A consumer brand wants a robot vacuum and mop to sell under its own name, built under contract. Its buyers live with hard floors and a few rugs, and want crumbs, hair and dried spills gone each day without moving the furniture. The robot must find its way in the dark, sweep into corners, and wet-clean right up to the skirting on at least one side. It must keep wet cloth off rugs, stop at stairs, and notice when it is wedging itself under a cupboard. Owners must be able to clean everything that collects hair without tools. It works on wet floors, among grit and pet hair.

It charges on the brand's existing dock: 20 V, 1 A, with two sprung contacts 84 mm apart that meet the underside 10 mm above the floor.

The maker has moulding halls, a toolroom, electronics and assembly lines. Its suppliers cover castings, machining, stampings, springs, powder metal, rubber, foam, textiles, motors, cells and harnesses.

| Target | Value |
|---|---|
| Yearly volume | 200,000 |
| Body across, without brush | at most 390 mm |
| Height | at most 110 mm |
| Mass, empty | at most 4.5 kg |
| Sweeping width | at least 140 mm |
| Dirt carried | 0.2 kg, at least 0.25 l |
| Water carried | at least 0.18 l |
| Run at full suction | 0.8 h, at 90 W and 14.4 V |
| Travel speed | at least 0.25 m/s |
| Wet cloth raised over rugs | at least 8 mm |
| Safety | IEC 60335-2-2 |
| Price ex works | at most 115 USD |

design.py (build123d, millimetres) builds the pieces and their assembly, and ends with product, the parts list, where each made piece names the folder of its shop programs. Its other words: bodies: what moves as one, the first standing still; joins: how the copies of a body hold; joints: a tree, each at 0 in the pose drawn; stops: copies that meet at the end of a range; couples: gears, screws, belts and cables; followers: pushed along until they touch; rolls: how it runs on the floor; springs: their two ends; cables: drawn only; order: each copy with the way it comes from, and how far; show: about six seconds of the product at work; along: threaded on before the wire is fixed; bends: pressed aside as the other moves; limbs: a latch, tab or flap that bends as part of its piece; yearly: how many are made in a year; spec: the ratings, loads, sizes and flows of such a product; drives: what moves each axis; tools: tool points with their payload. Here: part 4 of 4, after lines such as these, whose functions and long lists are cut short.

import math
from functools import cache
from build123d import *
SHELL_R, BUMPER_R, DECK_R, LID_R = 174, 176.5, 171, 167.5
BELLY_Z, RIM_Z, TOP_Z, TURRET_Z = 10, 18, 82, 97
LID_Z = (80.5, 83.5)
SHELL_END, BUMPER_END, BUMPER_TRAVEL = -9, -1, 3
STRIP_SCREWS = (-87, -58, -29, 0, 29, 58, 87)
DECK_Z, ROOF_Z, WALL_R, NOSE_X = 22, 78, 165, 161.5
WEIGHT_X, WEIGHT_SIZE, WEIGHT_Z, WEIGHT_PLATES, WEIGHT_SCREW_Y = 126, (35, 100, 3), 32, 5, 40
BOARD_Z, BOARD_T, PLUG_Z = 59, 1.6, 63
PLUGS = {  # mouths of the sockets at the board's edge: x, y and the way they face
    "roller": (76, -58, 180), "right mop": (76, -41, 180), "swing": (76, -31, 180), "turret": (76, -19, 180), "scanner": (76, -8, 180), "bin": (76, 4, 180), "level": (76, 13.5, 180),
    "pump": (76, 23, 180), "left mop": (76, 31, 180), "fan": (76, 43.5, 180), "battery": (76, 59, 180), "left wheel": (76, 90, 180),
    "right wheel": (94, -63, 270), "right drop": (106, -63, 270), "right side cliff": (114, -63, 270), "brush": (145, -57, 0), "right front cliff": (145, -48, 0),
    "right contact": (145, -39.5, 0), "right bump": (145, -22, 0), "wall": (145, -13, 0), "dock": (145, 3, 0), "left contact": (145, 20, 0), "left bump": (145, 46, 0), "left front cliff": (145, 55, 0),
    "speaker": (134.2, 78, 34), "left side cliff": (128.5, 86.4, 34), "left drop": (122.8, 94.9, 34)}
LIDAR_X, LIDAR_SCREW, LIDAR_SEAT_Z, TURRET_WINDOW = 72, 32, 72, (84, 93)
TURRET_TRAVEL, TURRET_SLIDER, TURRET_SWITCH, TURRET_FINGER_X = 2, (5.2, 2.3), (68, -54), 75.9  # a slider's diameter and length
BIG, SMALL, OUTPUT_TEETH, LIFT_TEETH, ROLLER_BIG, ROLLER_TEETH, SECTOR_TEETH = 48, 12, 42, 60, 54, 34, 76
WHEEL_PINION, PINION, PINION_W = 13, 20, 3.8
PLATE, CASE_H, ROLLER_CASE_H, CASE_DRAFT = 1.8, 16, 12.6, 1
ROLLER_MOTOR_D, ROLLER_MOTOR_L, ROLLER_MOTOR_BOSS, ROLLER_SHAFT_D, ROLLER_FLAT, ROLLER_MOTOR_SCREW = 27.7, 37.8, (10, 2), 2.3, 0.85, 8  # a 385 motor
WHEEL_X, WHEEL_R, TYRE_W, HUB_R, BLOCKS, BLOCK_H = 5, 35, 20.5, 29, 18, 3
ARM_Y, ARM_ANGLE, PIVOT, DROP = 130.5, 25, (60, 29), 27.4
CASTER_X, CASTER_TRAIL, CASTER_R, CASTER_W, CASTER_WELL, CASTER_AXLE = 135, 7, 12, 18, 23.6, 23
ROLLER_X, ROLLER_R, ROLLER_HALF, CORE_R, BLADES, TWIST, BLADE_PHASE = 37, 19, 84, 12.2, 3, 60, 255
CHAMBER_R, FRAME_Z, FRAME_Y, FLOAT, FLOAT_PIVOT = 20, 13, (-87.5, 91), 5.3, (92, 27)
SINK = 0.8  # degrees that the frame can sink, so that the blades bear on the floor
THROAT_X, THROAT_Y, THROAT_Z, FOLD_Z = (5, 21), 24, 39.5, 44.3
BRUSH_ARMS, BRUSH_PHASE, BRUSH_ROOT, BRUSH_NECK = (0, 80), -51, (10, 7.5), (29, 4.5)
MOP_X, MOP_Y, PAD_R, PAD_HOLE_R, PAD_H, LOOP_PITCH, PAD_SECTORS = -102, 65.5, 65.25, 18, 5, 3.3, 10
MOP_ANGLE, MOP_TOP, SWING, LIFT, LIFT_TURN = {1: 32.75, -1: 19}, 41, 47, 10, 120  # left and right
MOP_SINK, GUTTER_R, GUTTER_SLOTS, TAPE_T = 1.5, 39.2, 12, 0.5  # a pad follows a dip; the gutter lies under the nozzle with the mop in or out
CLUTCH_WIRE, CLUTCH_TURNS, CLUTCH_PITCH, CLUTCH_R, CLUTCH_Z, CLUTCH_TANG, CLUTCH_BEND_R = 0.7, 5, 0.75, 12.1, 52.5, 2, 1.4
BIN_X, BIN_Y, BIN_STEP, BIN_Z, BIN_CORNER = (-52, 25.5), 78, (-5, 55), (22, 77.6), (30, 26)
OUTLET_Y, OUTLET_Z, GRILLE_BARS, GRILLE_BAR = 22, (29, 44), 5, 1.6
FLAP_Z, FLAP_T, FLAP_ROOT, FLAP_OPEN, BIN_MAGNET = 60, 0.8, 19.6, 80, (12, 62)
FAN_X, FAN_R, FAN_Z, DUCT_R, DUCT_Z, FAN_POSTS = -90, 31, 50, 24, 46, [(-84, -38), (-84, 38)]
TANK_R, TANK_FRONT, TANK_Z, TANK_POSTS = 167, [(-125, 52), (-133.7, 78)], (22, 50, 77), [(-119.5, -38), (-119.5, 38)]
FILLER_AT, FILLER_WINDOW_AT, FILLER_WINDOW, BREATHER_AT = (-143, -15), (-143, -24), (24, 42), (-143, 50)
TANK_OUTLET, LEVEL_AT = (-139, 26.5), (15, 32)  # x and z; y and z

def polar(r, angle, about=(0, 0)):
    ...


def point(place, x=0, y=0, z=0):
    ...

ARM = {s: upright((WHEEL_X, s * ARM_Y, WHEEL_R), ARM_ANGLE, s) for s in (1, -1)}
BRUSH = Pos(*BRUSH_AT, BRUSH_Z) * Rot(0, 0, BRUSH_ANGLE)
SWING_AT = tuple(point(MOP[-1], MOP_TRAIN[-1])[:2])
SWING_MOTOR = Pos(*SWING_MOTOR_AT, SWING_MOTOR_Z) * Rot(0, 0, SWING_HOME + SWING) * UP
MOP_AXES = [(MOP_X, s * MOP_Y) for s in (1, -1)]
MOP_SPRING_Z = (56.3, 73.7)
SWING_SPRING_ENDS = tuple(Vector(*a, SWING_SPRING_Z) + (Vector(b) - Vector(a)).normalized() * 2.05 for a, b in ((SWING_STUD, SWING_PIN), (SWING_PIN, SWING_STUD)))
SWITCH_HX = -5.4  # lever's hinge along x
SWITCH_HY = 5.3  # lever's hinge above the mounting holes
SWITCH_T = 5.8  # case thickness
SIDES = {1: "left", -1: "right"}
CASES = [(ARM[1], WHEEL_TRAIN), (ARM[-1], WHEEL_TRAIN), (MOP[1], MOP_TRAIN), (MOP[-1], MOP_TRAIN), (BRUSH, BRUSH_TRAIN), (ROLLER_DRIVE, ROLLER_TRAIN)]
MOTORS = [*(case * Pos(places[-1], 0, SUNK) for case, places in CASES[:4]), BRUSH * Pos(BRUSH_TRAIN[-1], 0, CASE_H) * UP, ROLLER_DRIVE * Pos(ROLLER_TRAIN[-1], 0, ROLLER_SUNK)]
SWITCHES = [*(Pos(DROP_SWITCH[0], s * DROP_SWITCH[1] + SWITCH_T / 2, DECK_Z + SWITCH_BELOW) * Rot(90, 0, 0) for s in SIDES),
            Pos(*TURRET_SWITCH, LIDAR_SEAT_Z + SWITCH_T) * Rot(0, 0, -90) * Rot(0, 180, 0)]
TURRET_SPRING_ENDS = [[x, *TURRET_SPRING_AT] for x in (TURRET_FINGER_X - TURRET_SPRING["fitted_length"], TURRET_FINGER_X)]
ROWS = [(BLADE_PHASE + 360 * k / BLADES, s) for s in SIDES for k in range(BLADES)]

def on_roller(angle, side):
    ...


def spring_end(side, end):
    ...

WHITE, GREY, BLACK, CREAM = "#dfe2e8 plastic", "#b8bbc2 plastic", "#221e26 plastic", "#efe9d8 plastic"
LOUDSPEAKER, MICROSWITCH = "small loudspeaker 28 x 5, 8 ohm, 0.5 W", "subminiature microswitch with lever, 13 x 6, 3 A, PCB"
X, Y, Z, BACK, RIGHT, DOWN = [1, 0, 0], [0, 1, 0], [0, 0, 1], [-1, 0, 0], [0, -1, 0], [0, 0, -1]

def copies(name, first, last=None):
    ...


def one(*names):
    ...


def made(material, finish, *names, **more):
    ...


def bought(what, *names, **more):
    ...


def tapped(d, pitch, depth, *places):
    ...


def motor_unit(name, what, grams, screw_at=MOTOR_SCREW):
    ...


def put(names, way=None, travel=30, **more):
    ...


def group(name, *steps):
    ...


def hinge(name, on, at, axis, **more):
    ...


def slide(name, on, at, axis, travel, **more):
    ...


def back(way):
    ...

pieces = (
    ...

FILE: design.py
    made("PC-ABS", WHITE, "Upper shell", "Top lid", "Turret cap", "Front cover", "Rear cover", "Bumper", "Bumper strip")
    | made("ABS", "#3a3840 plastic", "Chassis", "Duct plate", "Swing bracket", "Bin bay")
    | made("PC-ABS", "#3a3840 plastic", "Roller frame")
    | made("PC-ABS", "#6d6a72 plastic", "Left housing", "Right housing")
    | made("PC-ABS", GREY, "Guard", "Mop disc")
    | made("ABS", "clear", "Tank tub", "Tank cap")
    | made("ABS", BLACK, "Wheel hub")
    | made("PC", "#1b1418 plastic", "Bumper window")
    | made("PC", "clear", "Bin", "Bin lid")
    | made("PC-ABS", "#2e2830 plastic", "Drive half", "Idle half")
    | made("PA6-GF30", BLACK, "Left arm", "Right arm", "Left arm lid", "Right arm lid", "Roller case", "Roller lid", "Brush case", "Brush lid")
    | made("PA6-GF30", "#55545c plastic", "Mop housing", "Swing housing", "Mop base")
    | made("PA6", CREAM, "Output gear", "Brush gear", "Roller gear", "Left lift gear", "Right lift gear")
    | made("PA6", GREY, "Caster fork")
    | made("PA6", BLACK, "Caster wheel", "Idle cap")
    | made("acetal (POM)", "#f2f2f0 plastic", "Cluster gear", "Roller cluster", "Lift drum", "Keeper", "Swing sector", "Turret slider")
    | made("PA6", "#f2f2f0 plastic", "Brush hub")
    | made("TPU", "#322a38 rubber", "Tyre")
    | made("TPU", WHITE, "Keypad")
    | made("rubber NR", "#d8502e rubber", "Blade")
    | made("rubber NR", "black rubber", "Guard lip", "Bellows", "Inlet flap")
    | made("silicone", "#77777c rubber", "Tank plug")
    | made("foam", "black foam", "Bin gasket", "Filter seal", "Fan seal", "Battery pad", "Inlet gasket", "Exhaust seal", "Filler seal")
    | made("fabric", "#d2d3d6 fabric", "Pad backing", "Hook tape")
    | made("sintered steel", "steel", "Wheel pinion", "Pinion", "Roller pinion", "Swing pinion")
    | made("cold-heading steel C10C", "zinc steel", "Axle", "Caster stem", "Caster axle", "Mop spindle", "Brush spindle")
    | made("spring steel", "steel", "Wheel spring")
    | made("stainless steel 304", "stainless steel", "Mop spring", "Swing spring", "Turret spring")
    | made("stainless spring steel 301", "stainless steel", "Clutch spring", flexible=True)
    | made("stainless spring steel 301", "stainless steel", "Bumper spring", flexible=True)
    | made("brass C260", "nickel", "Contact")
    | made("mild steel S235", "zinc steel", "Weight plate")
    | made("FR4", "green", "Main board")
    | motor_unit("Wheel", "brushed DC motor 370 with magnetic encoder, 14.4 V 4 W, 4 mN m at 4250 rpm", 58)
    | motor_unit("Mop", "brushed DC motor 370, 14.4 V 9 W, 5.8 mN m at 8650 rpm", 52)
    | motor_unit("Brush", "brushed DC motor 370, 14.4 V 2 W, 1.3 mN m at 6700 rpm", 50)
    | motor_unit("Roller", "brushed DC motor 385, 14.4 V 15 W, 10 mN m at 9950 rpm", 75, ROLLER_MOTOR_SCREW)
    | bought("micro metal gear motor N20 with encoder, 12 V 1 W, 30 rpm", "Swing motor", material="steel", finish="zinc steel", grams=11, threads=tapped(1.6, 0.35, 2.2, (-4.5, 0), (4.5, 0)))
    | bought("micro metal gear motor N20 with encoder, 12 V 1 W, 30 rpm", "Swing shaft", material="steel", finish="steel", grams=1)
    | bought("brushless suction fan motor with driver, 14.4 V 45 W", "Fan housing", material="PBT-GF30", finish="#e8e8e4 plastic", grams=135)
    | bought("brushless suction fan motor with driver, 14.4 V 45 W", "Impeller", material="PBT-GF30", finish=BLACK, grams=20)
    | bought("laser distance scanner with belt motor, 5 V 1.5 W", "Scanner base", material="PC-ABS", finish="#4a4a50 plastic", grams=105)
    | bought("laser distance scanner with belt motor, 5 V 1.5 W", "Scanner head", material="PC-ABS", finish=BLACK, grams=55)
    | bought("twin peristaltic water pump, 5 V 1 W", "Pump", material="POM", finish="#e8e8e4 plastic", grams=42)
    | bought("lithium-ion battery pack 4S2P 14.4 V 5200 mAh with protection, fuse, thermistor and socket", "Battery", material="cells in PVC sleeve", finish="#1f7fd6 plastic", grams=400)
    | bought("pleated filter E11, 94 x 52 x 9", "Filter", material="paper", finish="white", grams=14)
    | bought("infrared cliff sensor with open-collector output, 3.3 V 0.05 W", "Cliff sensor", material="PC", finish="#2b1830 plastic", grams=2)
    | bought("infrared dock receiver, 3.3 V 0.02 W", "Dock receiver", material="PC", finish=BLACK, grams=4)
    | bought("infrared wall sensor, 3.3 V 0.05 W", "Wall sensor", material="PC", finish=BLACK, grams=4)
    | bought("slotted optical switch, 3.3 V 0.03 W", "Bump sensor", material="PC", finish=BLACK, grams=1)
    | bought("Hall switch on a lead, 3.3 V 0.01 W", "Bin sensor", material="epoxy", finish=BLACK, grams=0.7)
    | bought("capacitive water level switch on a lead, 3.3 V 0.01 W", "Level sensor", material="epoxy", finish=BLACK, grams=0.7)
    | bought(LOUDSPEAKER, "Speaker basket", material="zinc steel", finish="zinc steel", grams=5.2)
    | bought(LOUDSPEAKER, "Speaker cone", material="paper or polyester film", finish="black", grams=0.16, flexible=True)
    | bought(LOUDSPEAKER, "Speaker gasket", material="grey board", finish="grey", grams=0.08)
    | bought(LOUDSPEAKER, "Speaker terminals", material="epoxy board with solder pads", finish="green", grams=0.03)
    | bought(MICROSWITCH, "Switch case", material="pbt", finish="black plastic", grams=0.45)
    | bought(MICROSWITCH, "Switch lever", material="stainless steel 301", finish="stainless steel", grams=0.1)
    | bought(MICROSWITCH, "Switch terminals", material="brass", finish="silver-plated", grams=0.066)
    | bought("sintered bronze bush 6 x 10 x 6", "Bush", material="sintered bronze SINT-A50, oil-soaked", finish="bronze", grams=2)
    | bought("BEARING 6800", "Mop bearing inner", "Mop bearing outer")
    | bought("BEARING 684", "Idle bearing inner", "Idle bearing outer")
    | bought("sealed ball bearing 6700, 10 x 15 x 4", "Drive bearing inner", "Drive bearing outer", material="bearing steel", finish="steel", grams=0.9)
    | bought("rubber grommet for an 8 mm hole, 8 x 5, 1.5 mm panel", "Fan grommet", material="rubber", finish="black rubber", grams=0.5, flexible=True)
    | bought("large or penny washer ISO7093 M3, 9 x 0.8, zinc steel", "Fan washer", material="mild steel", finish="zinc steel", grams=0.35)
    | bought("weld-on vent membrane on polyester fleece, 8 round", "Breather patch", material="polyester", finish="white", grams=0.02)
    | bought("looped microfibre mop cloth, 130 round", "Pad pile", material="fabric", finish="#a9a7a8 fabric", grams=13)
    | bought("nylon bristle strip, 82 long", "Bristles", material="nylon bristles", finish="#4a3a48 plastic", grams=1.2)
    | bought("nylon bristle tuft", "Tuft", material="nylon bristles", finish="#cfd0d2 plastic", grams=0.15)
    | bought("NYLON M8", "Spring washer") | bought("ORING 3.2x0.7", "Grip ring") | bought("MAGNET 6x2", "Lid magnet", "Brush magnet", "Bin magnet") | bought("MAGNET 6x3", "Mop magnet")
    | bought("ISO2338 2x16", "Long gear pin") | bought("ISO2338 2x14", "Gear pin") | bought("ISO2338 2x12", "Short gear pin") | bought("ISO2338 4x24", "Pivot pin")
    | bought("ISO2338 3x10", "Frame pin")
    | bought("TAPPING 2.6x6.5", "Cliff screw", "Sensor screw", "Contact screw", "Leaf screw", "Bump screw")
    | bought("TAPPING 2.6x8", "Cover screw", "Shell screw", "Housing screw", "Arm screw", "Mop screw", "Brush screw", "Roller screw", "Bracket screw", "Keeper screw", "Pump screw", "Tank screw", "Bay screw")
    | bought("TAPPING 2.6x12", "Scanner screw") | bought("TAPPING 2.6x16", "Fan screw") | bought("TAPPING 3.5x22", "Weight screw")
    | bought("TAPPING 2.2x6.5", "Strip screw", "Foot screw", "Board screw", "Stud screw", "Tie screw") | bought("ISO7089 M2.5", "Stud washer") | bought("ISO7089 M3", "Tie washer")
    | bought("ISO10642 M2.5x5", "Motor screw") | bought("ISO7045 M1.6x3", "Swing motor screw")  # both with a locking patch
)

bodies, joints, couples, joins, stops, followers, springs, drives, modules = {"frame": one("Chassis")}, [], [], [], [], [], [], [], []


def gear_train(k, name, carrier, case, output, output_teeth, motor, rotor, pinion_copy, pinion_teeth, big=BIG):
    """Enters the cluster gears and the rotor of CASES[k], which turn with the joint of that name. Gives the steps that fit motor and gears."""
    place, places = CASES[k]
    way = [round(v, 6) + 0 for v in place.z_axis.direction]
    axis = [abs(v) for v in way]
    clusters = copies("Cluster gear", 2 * k + 1, 2 * k + 2) if len(places) > 2 else one("Roller cluster")
    pins = [f"Long gear pin-{k + 1}", f"Gear pin-{k + 1}"] if len(clusters) > 1 else one("Short gear pin")
    chain = [(f"{name} gear {i + 1}", [gear], gear, SMALL) for i, gear in enumerate(clusters)] + [(f"{name} rotor", [rotor, pinion_copy], pinion_copy, pinion_teeth)]
    driver, wheel, count = name, output, output_teeth
    for (body, members, gear, small), x in zip(chain, places):
        bodies[body] = members
        joints.append(hinge(body, carrier, point(place, x, 0, 8), axis))
        couples.append({"follows": body, "drive": driver, "ratio": round(-count / small, 5), "between": [gear, wheel]})
        driver, wheel, count = body, gear, big
    joins.extend([[pin, case, "press"] for pin in pins] + [[pinion_copy, rotor, "glue"]])  # the flat drives the pinion
    screws, shaft_way = copies("Motor screw", 2 * k + 1, 2 * k + 2), [round(v, 6) + 0 for v in MOTORS[k].z_axis.direction]
    bodies.setdefault(carrier, []).extend([case, motor, *pins, *screws])
    return [put([motor, rotor], back(shaft_way)), put(screws, shaft_way), put(pinion_copy, shaft_way)], [put(pins, way), *(put(gear, way) for gear in clusters)]


def switch_parts(n):
    return [f"Switch {part}-{n}" for part in ("case", "lever", "terminals")]


def bush_set(k, case, way):
    """The bushes of AXLES[k], which gear and hub trap against their shoulder."""
    inner, outer = copies("Bush", 2 * k + 1, 2 * k + 2)
    joins.extend([[inner, case, "press"], [outer, case, "press"]])
    return [inner, outer], [put(inner, way), put(outer, back(way))]


for k, (s, side) in enumerate(SIDES.items()):
    n, Side, out = k + 1, side.title(), [0, s, 0]
    # Wheel module
    arm, wheel, case, lid, housing = f"{side} arm", f"{side} wheel", f"{Side} arm-1", f"{Side} arm lid-1", f"{Side} housing-1"
    joints += [hinge(arm, "frame", (PIVOT[0], s * (ARM_Y + CASE_H / 2), PIVOT[1]), RIGHT, range=[0, DROP], lifted=True), hinge(wheel, arm, point(ARM[s], z=-1 - TYRE_W / 2), Y)]
    fit_motor, fit_gears = gear_train(k, wheel, arm, case, f"Output gear-{n}", OUTPUT_TEETH, f"Wheel motor-{n}", f"Wheel rotor-{n}", f"Wheel pinion-{n}", WHEEL_PINION)
    (bushes, fit_bushes), turning = bush_set(k, case, out), [f"Output gear-{n}", f"Axle-{n}"]
    lid_screws = copies("Arm screw", 3 * k + 1, 3 * n)
    bodies[arm] += [lid, *bushes, *lid_screws, f"Stud washer-{n}", f"Stud screw-{n}"]
    bodies[wheel] = [*turning, f"Wheel hub-{n}", f"Tyre-{n}"]
    joins += [[f"Axle-{n}", f"Wheel hub-{n}", "press"], [f"Tyre-{n}", f"Wheel hub-{n}", "overmould"], [f"Switch case-{n}", "Chassis-1", "glue"]]
    stops += [{"joint": arm, "at": 0, "between": [case, housing]}, {"joint": arm, "at": DROP, "between": [lid, housing]}]
    springs.append({"copy": f"Wheel spring-{n}", "from": [arm, list(spring_end(s, 0))], "to": ["frame", list(spring_end(s, 1))]})
    drives.append({"joint": wheel, "by": [f"Wheel motor-{n}", f"Wheel rotor-{n}"], "rated": 0.15, "peak": 0.5, "speed": 492})
    modules.append(group(f"{wheel} module", put(case), *fit_motor, *fit_bushes, *(put(copy, out, 45) for copy in turning), *fit_gears, put(lid, out), put(lid_screws, out), put(f"Stud washer-{n}", out), put(f"Stud screw-{n}", out),
                         group(wheel, put(f"Wheel hub-{n}"), put(f"Tyre-{n}", out)), put(f"@{wheel}", back(out))))
    # Mop module
    mop, lift, carrier = f"{side} mop", f"{side} mop lift", "frame" if s > 0 else "mop yield"
    clutch, mop_pad, spring = f"{side} mop clutch", f"{side} pad", f"Clutch spring-{n}"
    case, gear, drum = "Mop housing-1" if s > 0 else "Swing housing-1", f"{Side} lift gear-1", f"Lift drum-{n}"
    if s < 0:  # the right mop is raised only when it is swung in, under its recess
        joints += [hinge("mop swing", "frame", (*SWING_AT, DECK_Z + 1.5), Z, range=[0, SWING]),
                   hinge(carrier, "mop swing", (*SWING_AT, DECK_Z + 1.5), Z, range=[-SWING, 0], after={"mop swing": SWING})]
    # When it mops, the drum hangs on the drive walls and floats on its spring; the ramps meet it only on the way up
    joints += [hinge(mop, carrier, (*MOP_AXES[k], 28), Z),
               {"name": lift, "type": "screw", "on": mop, "moves": lift, "at": [*MOP_AXES[k], 32], "axis": Z, "pitch": s * LIFT * 360 / LIFT_TURN, "range": sorted([0, s * LIFT_TURN]),
                "holds_by": [spring, drum]},
               slide(clutch, carrier, (*MOP_AXES[k], CLUTCH_Z), Z, LIFT), slide(mop_pad, lift, (*MOP_AXES[k], PAD_H - TAPE_T), DOWN, 15, loose=True, holds_by=[f"Pad backing-{n}", f"Hook tape-{n}"])]
    followers.append({"joint": clutch, "between": [spring, drum], "pushed": True})
    fit_motor, fit_gears = gear_train(k + 2, mop, carrier, case, gear, LIFT_TEETH, f"Mop motor-{n}", f"Mop rotor-{n}", f"Pinion-{n}", PINION)
    base_screws, rings = copies("Mop screw", 3 * k + 1, 3 * n), [f"Mop bearing inner-{n}", f"Mop bearing outer-{n}"]
    bodies[carrier] += [f"Mop base-{n}", rings[1], f"Spring washer-{n}", f"Mop spring-{n}", *base_screws]
    bodies[mop] = [gear, rings[0]]
    bodies[lift] = [drum, *(f"{name}-{n}" for name in ("Mop spindle", "Mop disc", "Mop magnet", "Hook tape"))]
    bodies |= {clutch: [spring], mop_pad: [f"Pad backing-{n}", f"Pad pile-{n}"]}
    joins += [[rings[0], gear, "glue"], [rings[1], f"Mop base-{n}", "glue"], [drum, f"Mop spindle-{n}", "press"],
              [f"Mop magnet-{n}", f"Mop disc-{n}", "glue"], [f"Mop magnet-{n}", f"Mop spindle-{n}", "magnet"],
              [f"Hook tape-{n}", f"Mop disc-{n}", "glue"], [f"Pad pile-{n}", f"Pad backing-{n}", "sew"]]
    stops += [{"joint": lift, "at": at, "between": [drum, gear]} for at in (0, s * LIFT_TURN)]
    springs.append({"copy": f"Mop spring-{n}", "from": [lift, [*MOP_AXES[k], MOP_SPRING_Z[0]]], "to": [carrier, [*MOP_AXES[k], MOP_SPRING_Z[1]]]})
    # In reverse the clutch holds the drum, which climbs the ramps until the motor's current rises; 40 mA then keep it up
    drives.append({"joint": mop, "by": [f"Mop motor-{n}", f"Mop rotor-{n}"], "rated": 0.2, "peak": 0.45, "speed": 1080})
    modules += [group(f"{mop} module", put(case), *fit_motor, put(f"Spring washer-{n}", DOWN, 55), put(f"Mop spring-{n}", DOWN, 55),
                      group(f"{mop} spindle", put(gear), put(f"Mop spindle-{n}", DOWN, 45), put(drum, Z), put(spring, in_place="opened")), put(f"@{mop} spindle", DOWN, 45), *fit_gears,
                      group(f"{mop} base", put(f"Mop base-{n}"), put(rings, Z)), put(f"@{mop} base", DOWN), put(base_screws, DOWN)),
                group(f"{mop} disc", put(f"Mop disc-{n}"), put(f"Mop magnet-{n}", Z), put(f"Hook tape-{n}", DOWN)),
                group(mop_pad, put(f"Pad backing-{n}"), put(f"Pad pile-{n}", DOWN))]

# Swing drive
bodies |= {"mop swing": one("Swing sector"), "swing rotor": one("Swing shaft", "Swing pinion")}
stops += [{"joint": "mop yield", "at": 0, "between": ["Mop base-2", "Swing sector-1"]}, {"joint": "mop yield", "at": -SWING, "between": ["Mop base-2", "Chassis-1"]}]
springs.append({"copy": "Swing spring-1", "from": ["mop yield", list(SWING_SPRING_ENDS[0])], "to": ["frame", list(SWING_SPRING_ENDS[1])]})
joints.append(hinge("swing rotor", "frame", point(SWING_MOTOR), Z))
couples.append({"follows": "swing rotor", "drive": "mop swing", "ratio": -SECTOR_TEETH / PINION, "between": one("Swing pinion", "Swing sector")})
drives.append({"joint": "mop swing", "by": one("Swing motor", "Swing shaft"), "rated": 0.19, "peak": 0.47, "speed": 47})
joins.append([*one("Swing pinion", "Swing shaft"), "glue"])  # the flat drives it
modules.append(group("swing drive", put("Swing bracket-1"), put(one("Swing motor", "Swing shaft"), Z), put(copies("Swing motor screw", 1, 2), DOWN), put("Swing pinion-1", DOWN)))

# Side brush
joints.append(hinge("side brush", "frame", point(BRUSH, z=-5), Z))
fit_motor, fit_gears = gear_train(4, "side brush", "frame", "Brush case-1", "Brush gear-1", OUTPUT_TEETH, "Brush motor-1", "Brush rotor-1", "Pinion-3", PINION)
_, fit_bushes = bush_set(2, "Brush case-1", Z)
tufts = copies("Tuft", 1, len(BRUSH_ARMS))
bodies["side brush"] = one("Brush gear", "Brush spindle", "Brush magnet", "Brush hub") + tufts
joins += [[*one("Brush spindle", "Brush gear"), "press"], [*one("Brush magnet", "Brush hub"), "glue"], [*one("Brush magnet", "Brush spindle"), "magnet"],
          *(["Brush hub-1", tuft, "overmould"] for tuft in tufts)]
drives.append({"joint": "side brush", "by": one("Brush motor", "Brush rotor"), "rated": 0.03, "peak": 0.15, "speed": 1200})
modules += [group("brush drive", put("Brush case-1"), *fit_bushes, put("Brush spindle-1", DOWN), put("Brush gear-1", Z), *fit_gears,
                  group("brush lid", put("Brush lid-1"), *fit_motor), put("@brush lid", Z), put(copies("Brush screw", 1, 2), Z)),
            # The tufts lie in the hub's mould and are not pushed in afterwards
            group("brush", put("Brush hub-1"), put("Brush magnet-1", Z),
                  *(put(tuft, list(polar(BRUSH_NECK[0] - BRUSH_ROOT[0], BRUSH_PHASE + a)) + [BRUSH_NECK[1] - BRUSH_ROOT[1]], 15) for a, tuft in zip(BRUSH_ARMS, tufts)))]

# Roller module
# The floor carries the frame, through the blades.
joints += [hinge("roller float", "frame", (FLOAT_PIVOT[0], 12, FLOAT_PIVOT[1]), Y, range=[-SINK, FLOAT], holds_by="load"), hinge("roller", "roller float", (ROLLER_X, 0, ROLLER_R), Y)]
fit_motor, fit_gears = gear_train(5, "roller", "roller float", "Roller case-1", "Roller gear-1", ROLLER_TEETH, "Roller motor-1", "Roller rotor-1", "Roller pinion-1", PINION, ROLLER_BIG)
strips = [(f"{kind}-{k + 1}", "Idle half-1" if s > 0 else "Drive half-1", on_roller(a + shift, s))
          for kind, shift in (("Blade", 0), ("Bristles", 180 / BLADES)) for k, (a, s) in enumerate(ROWS)]
bodies["roller float"] += one("Roller frame", "Roller lid", "Drive bearing outer", "Idle cap", "Idle bearing outer", "Guard", "Guard lip") + copies("Frame pin", 1, 2) + copies("Roller screw", 1, 4)
bodies["roller"] = one("Drive half", "Idle half", "Roller gear", "Drive bearing inner", "Idle bearing inner") + [copy for copy, _, _ in strips]
joins += [[*one("Drive half", "Idle half"), "weld"], *([copy, half, "glue"] for copy, half, _ in strips), *([pin, "Roller frame-1", "press"] for pin in copies("Frame pin", 1, 2)),
          *([*one(a, b), "glue"] for a, b in (("Drive bearing inner", "Roller gear"), ("Drive bearing outer", "Roller case"), ("Idle bearing inner", "Idle half"), ("Idle bearing outer", "Idle cap"))),
          [*one("Guard", "Roller frame"), "snap"], [*one("Guard lip", "Guard"), "glue"], [*one("Bellows", "Bin bay"), "glue"]]
stops += [{"joint": "roller float", "at": -SINK, "between": one("Roller frame", "Rear cover")}, {"joint": "roller float", "at": FLOAT, "between": one("Roller frame", "Keeper")}]
drives.append({"joint": "roller", "by": one("Roller motor", "Roller rotor"), "rated": 0.06, "peak": 0.15, "speed": 7800})
modules += [group("roller drive", put("Roller case-1"), *fit_motor, put(one("Drive bearing inner", "Drive bearing outer"), RIGHT), put("Roller gear-1", RIGHT), *fit_gears,
                  put("Roller lid-1", RIGHT), put(copies("Roller screw", 1, 2), RIGHT)),
            group("roller module", put("Roller frame-1"), put("Frame pin-1", RIGHT), put("Frame pin-2", Y), put("@roller drive", RIGHT, 45), put(copies("Roller screw", 3, 4), RIGHT)),
            group("roller", put("Drive half-1"), put("Idle half-1", Y), *(put(copy, list(place.x_axis.direction)) for copy, _, place in strips),
                  group("idle end", put("Idle cap-1"), put(one("Idle bearing inner", "Idle bearing outer"), RIGHT)), put("@idle end", Y)),
            group("guard", put("Guard-1"), put("Guard lip-1", DOWN))]

# Caster, bumper, switches, scanner, fan, bin and lid
bodies |= {"caster": one("Caster fork", "Caster stem", "Grip ring", "Caster axle"), "caster wheel": one("Caster wheel"),
           "bumper": one("Bumper", "Bumper window", "Bumper strip") + copies("Strip screw", 1, len(STRIP_SCREWS)),
           "turret": one("Turret cap"), "scanner": one("Scanner head"), "fan": one("Impeller"),
           "bin": one("Bin", "Bin lid", "Filter", "Filter seal", "Inlet flap", "Bin magnet"), "lid": one("Top lid") + copies("Lid magnet", 5, 8)}
joints += [hinge("caster", "frame", (CASTER_X, 0, 35), Z), hinge("caster wheel", "caster", (CASTER_X - CASTER_TRAIL, 0, CASTER_R), Y),
           # The bumper also skews by half a degree on its posts: with one end home, the near vane moves 2 and trips, the far one 1 and doesn't
           slide("bumper", "frame", (DECK_R, 0, DECK_Z), BACK, BUMPER_TRAVEL), slide("turret", "frame", (LIDAR_X, 0, LIDAR_SEAT_Z + 3), BACK, TURRET_TRAVEL),
           hinge("scanner", "frame", (LIDAR_X, 0, LIDAR_SEAT_Z + 4), Z), hinge("fan", "frame", (FAN_X, 0, ROOF_Z - 8), Z),
           slide("lid", "frame", (0, 0, LID_Z[1]), Z, 90, loose=True), slide("bin", "frame", (-20, 0, BIN_Z[0]), Z, 62, loose=True, after={"lid": 90})]
stops += [{"joint": "turret", "at": at, "between": one("Turret cap", "Turret slider")} for at in (0, TURRET_TRAVEL)]
springs.append({"copy": "Turret spring-1", "from": ["frame", TURRET_SPRING_ENDS[0]], "to": ["turret", TURRET_SPRING_ENDS[1]]})
stops += [{"joint": "bumper", "at": at, "between": one("Bumper strip", "Chassis")} for at in (0, BUMPER_TRAVEL)]
drives += [{"joint": "scanner", "by": one("Scanner base", "Scanner head"), "rated": 0.005, "peak": 0.01, "speed": 1800},
           {"joint": "fan", "by": one("Fan housing", "Impeller"), "rated": 0.012, "peak": 0.02, "speed": 180000}]
for k, (name, presser) in enumerate((("left drop", "Left arm lid-1"), ("right drop", "Right arm lid-1"), ("turret", "Turret cap-1"))):
    bodies[f"{name} switch"] = [f"Switch lever-{k + 1}"]
    joints.append(hinge(f"{name} switch", "frame", point(SWITCHES[k], SWITCH_HX, SWITCH_HY, SWITCH_T / 2), [-round(v) for v in SWITCHES[k].z_axis.direction], range=[0, 10.5]))
    followers.append({"joint": f"{name} switch", "between": [f"Switch lever-{k + 1}", presser], "toward": -1})
joins += [[*one("Caster stem", "Caster fork"), "press"], [*one("Caster axle", "Caster fork"), "press"], [*one("Bumper window", "Bumper"), "glue"],
          ["Switch case-3", "Upper shell-1", "glue"],
          *([magnet, "Upper shell-1" if k < 4 else "Top lid-1", "glue"] for k, magnet in enumerate(copies("Lid magnet", 1, 8))),
          [*one("Keypad", "Upper shell"), "glue"], [*one("Bin lid", "Bin"), "snap"], [*one("Tank cap", "Tank tub"), "weld"],
          [*one("Breather patch", "Tank cap"), "weld"], [*one("Tank plug", "Tank cap"), "press"],
          *([*one(a, b), "glue"] for a, b in (("Filter seal", "Bin lid"), ("Bin gasket", "Chassis"), ("Fan seal", "Duct plate"), ("Battery pad", "Battery"), ("Speaker gasket", "Chassis"),
                                                ("Inlet flap", "Bin"), ("Bin magnet", "Bin"), ("Inlet gasket", "Bin bay"), ("Bin sensor", "Bin bay"), ("Exhaust seal", "Fan housing"),
                                                ("Filler seal", "Tank cap"), ("Level sensor", "Tank tub")))]

order = [
    *modules,
    group("caster", put("Caster fork-1"), put("Caster stem-1", DOWN, 40), put("Grip ring-1", Z), put("Caster wheel-1", DOWN), put("Caster axle-1", Y, 40)),
    group("tank", put("Tank tub-1"), put("Tank cap-1", Z), put(one("Tank plug", "Filler seal", "Breather patch"), Z), put("Level sensor-1", X)),
    group("fan", put(one("Fan housing", "Impeller")), put(copies("Fan grommet", 1, 2), Z), put("Exhaust seal-1", BACK)),
    group("bay", put("Bin bay-1"), put("Inlet gasket-1", Z, 35), put(one("Bellows", "Bin sensor"), DOWN)),
    group("shell", put("Upper shell-1"), put("Keypad-1", DOWN), put(copies("Lid magnet", 1, 4), Z), put(switch_parts(3), Z)),
    group("turret", put("Turret cap-1"), put("Turret spring-1", BACK)),
    group("bumper", put("Bumper-1"), put("Bumper window-1", BACK)),
    group("battery", put("Battery-1"), put("Battery pad-1", Z)),
    group("bin", put("Bin-1"), put(one("Inlet flap", "Bin magnet"), Z), put("Filter-1", Z, 60), group("bin lid", put("Bin lid-1"), put("Filter seal-1", DOWN, 40)), put("@bin lid", Z, 40)),
    group("lid", put("Top lid-1"), put(copies("Lid magnet", 5, 8), DOWN)),
    put("Chassis-1"),
    put(copies("Contact", 1, 2), DOWN), put(copies("Contact screw", 1, 2), DOWN), put(copies("Cliff sensor", 1, 6), DOWN), put(copies("Cliff screw", 1, 6), DOWN),
    put(switch_parts(1), Z, 65), put(switch_parts(2), Z, 65), put(copies("Bump sensor", 1, 2), Z, 60), put(copies("Bump screw", 1, 2), Z, 60),
    put(one("Speaker basket", "Speaker cone", "Speaker gasket", "Speaker terminals"), Z, 60), put("@brush drive", Z, 70), put(copies("Foot screw", 1, 3), Z, 60),
    put("@left wheel module", Z, 80), put("Pivot pin-1", Y, 45), put("@right wheel module", Z, 80), put("Pivot pin-2", RIGHT, 45),
    put(one("Left housing", "Right housing"), Z, 60), put(copies("Housing screw", 1, 6), Z, 65), put("Wheel spring-1", Z), put("Wheel spring-2", Z),
    put("@left mop module", Z, 75), put(copies("Foot screw", 4, 5), Z, 60), put("Swing sector-1", Z, 60), put("@right mop module", Z, 75), put("Swing spring-1", Z, 35),
    put("@swing drive", Z, 60), put(copies("Bracket screw", 1, 2), Z, 45),
    put("Pump-1", Z, 55), put(copies("Pump screw", 1, 2), Z, 60), put("@tank", Z, 60), put(copies("Tank screw", 1, 2), Z, 40),
    put("Duct plate-1", Z, 40), put("Fan seal-1", Z, 35), put("@fan", Z, 35), put(copies("Fan washer", 1, 2), Z), put(copies("Fan screw", 1, 2), Z, 45), put("Bin gasket-1", Z, 60),
    put("@roller module", Z, 75), put(copies("Keeper", 1, 2), Z, 55), put(copies("Keeper screw", 1, 4), Z, 60), put("@bay", Z, 45), put(copies("Bay screw", 1, 2), Z, 40),
    *(put(plate, Z, 50) for plate in copies("Weight plate", 1, WEIGHT_PLATES)), put(copies("Weight screw", 1, 2), Z, 55),
    put(one("Dock receiver", "Wall sensor"), Z, 40), put(copies("Sensor screw", 1, 2), Z, 40), put("Bumper spring-1", X), put(copies("Leaf screw", 1, 2), X),
    put("Main board-1", Z), put(copies("Board screw", 1, 5), Z),
    put("@bumper", path=[[0, 0, 2.6], [180, 0, 0]]), put(copies("Tie washer", 1, 2), Z, 60), put(copies("Tie screw", 1, 2), Z, 65),
    put("Bumper strip-1", DOWN), put(copies("Strip screw", 1, len(STRIP_SCREWS)), DOWN),
    put("@shell", Z, 70), put(copies("Shell screw", 1, 6), DOWN, 75),
    put(one("Scanner base", "Scanner head"), Z), put("@turret", Z), put(copies("Turret slider", 1, 4), Z), put(copies("Scanner screw", 1, 4), Z, 35),
    # The battery's lead is drawn down through its well and plugged in before the pack goes home
    put("@battery", DOWN, 55), put("Rear cover-1", DOWN), put("Front cover-1", DOWN), put(copies("Cover screw", 1, 8), DOWN),
    put("@caster", DOWN, 45), put("@roller", path=[[0, 6.2, 0], [0, 0, -45]]), put("@guard", DOWN), put("@brush", DOWN),
    put("@left mop disc", DOWN), put("@right mop disc", DOWN), put("@left pad", DOWN), put("@right pad", DOWN), put("@bin", Z, 62), put("@lid", Z),
]

LEADS = [  # socket, a core's diameter, the body that the pair starts on, its first direction and its way
    ("battery", 1.7, "frame", Z, [(71.5, 70, 48.4), (69.5, 70, 58), (59, 73, 68), (41, 72.5, 72.5), (36.5, 60.5, 68.5), (51.5, 56, 63)]),
    ("fan", 1.3, "frame", [1, 2, 0], [(-68.1, 21.9, 68), (-62, 50, 69), (-48, 69, 67.5), (-28, 84, 64), (-8, 85, 63), (32.5, 86, 63), (47, 60.5, 55.5), (60, 44, 60)]),
    ("left mop", 1.1, "frame", Z, [(-46.9, 90.9, 66.7), (-42.5, 93, 74), (-34.5, 98, 76.5), (-15.5, 101.5, 64.5), (25.5, 90, 67.5), (52, 42.5, 66), (67.5, 33, 63)]),
    ("pump", 0.9, "frame", X, [(-75, 120, 35), (-52, 120.5, 46.5), (-34, 101.5, 61), (-14.5, 101, 62.5), (24.5, 100.5, 53.5), (54, 37.5, 54), (63.5, 24.5, 62)]),

    ("left wheel", 1.2, "left arm", RIGHT, [(61, 105.4, 57.2), (50.5, 91, 59), (41.5, 80.5, 67), (42.5, 70, 62.5), (55, 69, 56.5), (69.5, 87.5, 62)]),
    ("right wheel", 1.2, "right arm", [1, 1, 0], [(61, -105.4, 57.2), (67, -102, 59), (84, -106, 70), (98, -96, 71), (96, -78, 66)]),
    ("roller", 1.1, "roller float", Y, [(53.4, -50.9, 52.2), (61.5, -41, 55.5), (68, -42.5, 57), (71, -56, 61)]),
    ("right mop", 1.1, "mop yield", Z, [(-48, -93.1, 66.7), (-39, -87.5, 76), (-35.5, -86, 76.5), (-16, -84.5, 64.5), (24, -85.5, 70), (35.5, -69.5, 72.5), (41, -50, 71), (63.5, -43, 62.5)]),
    ("swing", 1.1, "frame", [1, 0.5, 0], [(-41.5, -111, 57.8), (-33, -102.5, 60), (-21, -101.5, 63.5), (-3.5, -101, 63.5), (21, -97, 66), (34, -78, 75.5), (34, -50, 68), (45, -38, 63), (62, -32, 63.5)]),
    ("brush", 0.9, "frame", X, [(126.6, -87.4, 74.7), (144.5, -69, 76), (151.5, -62.5, 71), (151, -60.5, 65.5)]),
    ("scanner", 1.1, "frame", RIGHT, [(56, 0, 63), (52.5, -13.5, 64), (41.5, -18, 64), (34.5, -6, 62), (41, 5, 55), (57, 4, 51), (66, -7, 64.5)]),
    ("right drop", 0.7, "frame", X, [(39.3, -155.8, 19), (46, -155, 18), (56, -159, 32), (75, -146, 35), (72, -129, 52), (100, -95, 48), (103, -73, 62)]),
    ("right side cliff", 0.7, "frame", Z, [(20.8, -158.1, 20), (23, -158.5, 26.5), (28.5, -160, 31), (68, -153, 29.5), (75, -151, 39), (77.5, -130, 53.5), (102.5, -85.5, 48.5), (109.5, -72.5, 59)]),
    ("left drop", 0.7, "frame", X, [(39.3, 155.8, 19), (46, 155, 18), (58, 161, 37), (74.5, 145.5, 29), (82.5, 128.5, 57), (117.5, 108, 56.5), (125, 101, 61.5)]),
    ("left side cliff", 0.7, "frame", Z, [(20.8, 158.1, 20), (23.5, 158.5, 26.5), (30, 159.5, 31), (67, 153.5, 38.5), (73.5, 146.5, 41.5), (100.5, 109.5, 51.5), (115.5, 110, 53.5)]),
    ("speaker", 0.7, "frame", Z, [(96, 120.9, 27.3), (101, 110.5, 38), (134.5, 87.5, 53.5), (137.5, 83, 60.5)]),
    ("right front cliff", 0.7, "frame", Z, [(136.7, -82.1, 20), (138, -80.5, 30), (140, -73.5, 43.5), (155.5, -56, 57)]),
    ("left front cliff", 0.7, "frame", Z, [(136.7, 82.1, 20), (138.5, 78.5, 31.5), (147.5, 66.5, 41.5), (156.5, 58, 55.5)]),
    ("right bump", 0.7, "frame", Z, [(150, -57, 32), (150, -54.5, 41.5), (152, -52.5, 48.5), (155.5, -23, 63)]),
    ("left bump", 0.7, "frame", Z, [(150, 57, 32), (151, 56, 42), (157, 50, 54)]),
    ("wall", 0.7, "frame", Y, [(98.9, -116.9, 53), (103, -91.5, 55), (109, -60, 53.5), (133, -28, 49.5), (157.5, -19, 52)]),
    ("dock", 0.7, "frame", Z, [(158, 6, 57), (155, 5, 62.5)]),
    ("turret", 0.7, "frame", [-1, 0, -2], [(63, -54, 74.9), (60.5, -52.5, 69.5), (52.5, -42, 67), (37, -36, 68), (38, -26, 66), (60, -20, 64)]),
    ("bin", 0.7, "frame", X, [(17, 62, 49.3), (27.5, 59.5, 49), (39.5, 42, 52), (42, 22, 56), (60.5, -2, 54.5), (69, 3, 61)]),
    ("level", 0.7, "frame", Y, [(-123.7, 22, 32), (-119, 28.5, 33.5), (-101, 36.5, 43.5), (-78.5, 50.5, 46.5), (-56, 66, 56), (-30, 83.5, 60), (-8, 85, 59.5), (29.5, 83.5, 57), (42, 50, 66), (66, 26, 66), (70.5, 16.5, 64)]),
]
CONTACT_LEADS = [
    ("left contact", "red", [-2, 0, 1], [(116.5, 42, 15.6), (111.5, 41.5, 23), (113.5, 35.5, 29), (143.5, 28.5, 30), (146, 15.5, 42), (157.5, 14, 57)]),
    ("right contact", "black", [-2, 0, 1], [(116.5, -42, 15.6), (112, -42, 23), (115.5, -43, 29), (137.5, -46.5, 26.5), (150.5, -44, 39), (154.5, -41, 55)]),
]
CLIFF_LINKS = [[(-33, s * 157.6, 17.8), (-12, s * 161.3, 17.8), (3, s * 157.6, 17.8), (15, s * 156.9, 17.8)] for s in SIDES]  # from each rear cliff sensor to the side one ahead of it
HOSES = [  # tank to pump, and pump to each nozzle
    (Y, [(-139, 80, 26.5), (-135.5, 98.5, 32.5), (-121.5, 111, 49.5), (-99, 114, 58)], X),
    (RIGHT, [(-82, 106, 55), (-89, 91.5, 54.5), (-108.5, 86.5, 53), (-125.5, 90, 44), (-131, 91.8, 25)], DOWN),
    (RIGHT, [(-82, 106, 61), (-81.5, 70, 60), (-92, 42, 56), (-111.5, 26, 46), (-120, 0, 43.5), (-119, -20, 50), (-120, -42, 57), (-127, -70, 55.5), (-131, -87.5, 42), (-131, -91.8, 25)], DOWN),
]


def cable(d, finish, body, first, points, last, aside=0):
    """A smooth run through the points, or beside them."""
    chords = [(Vector(b) - Vector(a)).normalized() for a, b in zip(points, points[1:])]
    ways = [way.normalized() for way in (Vector(first), *(a + b for a, b in zip(chords, chords[1:])), Vector(last))]
    side, through = Vector(-last[1], last[0], last[2]), []
    for at, way in zip(points[::-1], ways[::-1]):
        side = (side - way * side.dot(way)).normalized() if aside else side
        through.insert(0, ["frame", [round(v, 2) for v in Vector(at) + side * aside], [round(v, 3) for v in way]])
    through[0][0] = body
    return {"d": d, "finish": finish, "through": through}


def core(plug, d, colour, body, first, way):
    """One core of a lead. Signal cores run with the red and black pair"""
    x, y, facing = PLUGS[plug]
    return cable(d, f"{colour} plastic", body, first, [*way, (x, y, PLUG_Z)], (*polar(-1, facing), 0), d / 2 if colour == "red" else -d / 2)


# Supply rails
#   14.4 V, 6.3 A at full suction: the battery, through its lead, a 10 A fuse and the main switch, an SUD45P03-09. It feeds the bridges, the fan and the side brush.
#   The power key or the dock turns the main switch on, and it drops out when the controller's pulses stop. The pack has its own socket, so it unplugs in its well.
#   20 V, 1 A: the dock, through the two contacts and their leads, to a BQ25798 buck-boost charger with a timer, which reads the pack's thermistor in the battery lead.
#   5 V, 1.5 A: a TPS54302 from 14.4 V, for scanner, pump and amplifier. A load switch cuts the scanner off in sleep.
#   3.3 V, 0.3 A and 0.6 A while the radio sends: an AMS1117 from 5 V, for the STM32F103, the ESP32-S3 (map and radio), the gyro and the encoders,
#   and through a load switch for the sensors.
# Drivers and inputs, each on the lead of its name
#   Left and right wheel, swing: a DRV8870 bridge each, limited to 2.2 A; the encoder's two channels come back in the same lead.
#   The wheel leads have slack for the arms' drop, the right mop's for its swing. The 12 V swing motor runs at 70 % duty at most.
#   Left and right mop, roller: a DRV8870 each. All six bridges sense their current.
#   Brush (with a shunt), pump and the scanner's belt motor: an AO3400A and a diode each. The scanner sends its ranges on a serial line.
#   Fan: its own driver, with a speed input and a tacho output. Speaker: a PAM8302A.
#   Four cliff sensors, wall sensor, dock receiver, two bump sensors, bin sensor and level sensor: one input each. Two drop switches and the turret's: one input each.
#   Each rear cliff sensor shares the lead and input of the side one ahead of it: either output pulls the input low over a drop. Backing is limited to 0.15 m/s.
#   Either key, or a drop switch, stops all drives; the fan does not start without the bin. No motor has a brake: the bridges short the windings.
cables = [*(core(plug, d, colour, *way) for plug, d, *way in LEADS for colour in ("red", "black")),
          *(core(plug, 1.1, colour, "frame", *way) for plug, colour, *way in CONTACT_LEADS),
          *(cable(0.7, f"{colour} plastic", "frame", X, way, X, aside) for way in CLIFF_LINKS for colour, aside in (("red", 0.35), ("black", -0.35))),
          *(cable(4, "white silicone", "frame", *hose) for hose in HOSES)]

product = {
    "name": "Robot vacuum with two spinning mops",
    "yearly": 200000,
    "pieces": pieces, "bodies": bodies, "joins": joins, "joints": joints, "stops": stops, "couples": couples, "followers": followers,
    "springs": springs, "drives": drives, "cables": cables, "order": order,
    "bends": [one("Bumper spring", "Bumper"), one("Bellows", "Roller frame")],
    "limbs": [{"name": "inlet flap", "of": "Inlet flap-1", "box": [[0, -30, -1], [FLAP_ROOT, 30, 2]], "at": [FLAP_ROOT, 0, FLAP_Z + FLAP_T], "axis": Y, "range": [0, FLAP_OPEN]}],
    "rolls": {"along": X, "wheels": [["left wheel", "Tyre-1"], ["right wheel", "Tyre-2"], ["caster wheel", "Caster wheel-1"]]},
    "tools": [{"on": "Bin-1", "at": [-25, 0, 40], "payload_kg": 0.2}],
    "show": [{"move": {"scanner": 720, "fan": 1440, "roller": 720, "side brush": 360}, "seconds": 1},
             {"move": {"roll": 220, "scanner": 2160, "fan": 4320, "roller": 2160, "side brush": 1080, "left mop": 720, "right mop": -720}, "seconds": 2, "steady": True},
             {"move": {"roll": 330, "mop swing": SWING, "scanner": 2880, "roller": 2880, "side brush": 1440, "left mop": 1080, "right mop": -1080}, "seconds": 1.2},
             {"move": {"bumper": BUMPER_TRAVEL, "turret": TURRET_TRAVEL, "mop swing": 0, "scanner": 3240}, "seconds": 0.8},
             {"move": {"roll": 220, "bumper": 0, "turret": 0, "left mop lift": LIFT_TURN, "right mop lift": -LIFT_TURN, "left mop": 1080 - LIFT_TURN, "right mop": LIFT_TURN - 1080, "scanner": 3960}, "seconds": 1.2}],
    "spec": {"size": [350.5, 353, TURRET_Z], "grams": 3900, "volts": 14.4, "watts": 90, "run_hours": 0.8,
             "flows": [{"of": "air", "in": [sum(THROAT_X) / 2, 0, DECK_Z], "out": [-20, 0, 50], "open": {"inlet flap": FLAP_OPEN}, "bore": 14},
                       {"of": "air", "in": [BIN_X[0] + 4, 0, sum(OUTLET_Z) / 2], "out": [FAN_X, 0, FAN_Z], "bore": 5},  # filtered air, through the grille's six slots
                       {"of": "water", "in": [FILLER_AT[0], 0, 40], "out": [TANK_OUTLET[0], TANK_FRONT[1][1] + 5, TANK_OUTLET[1]], "bore": 1.4}]},
}
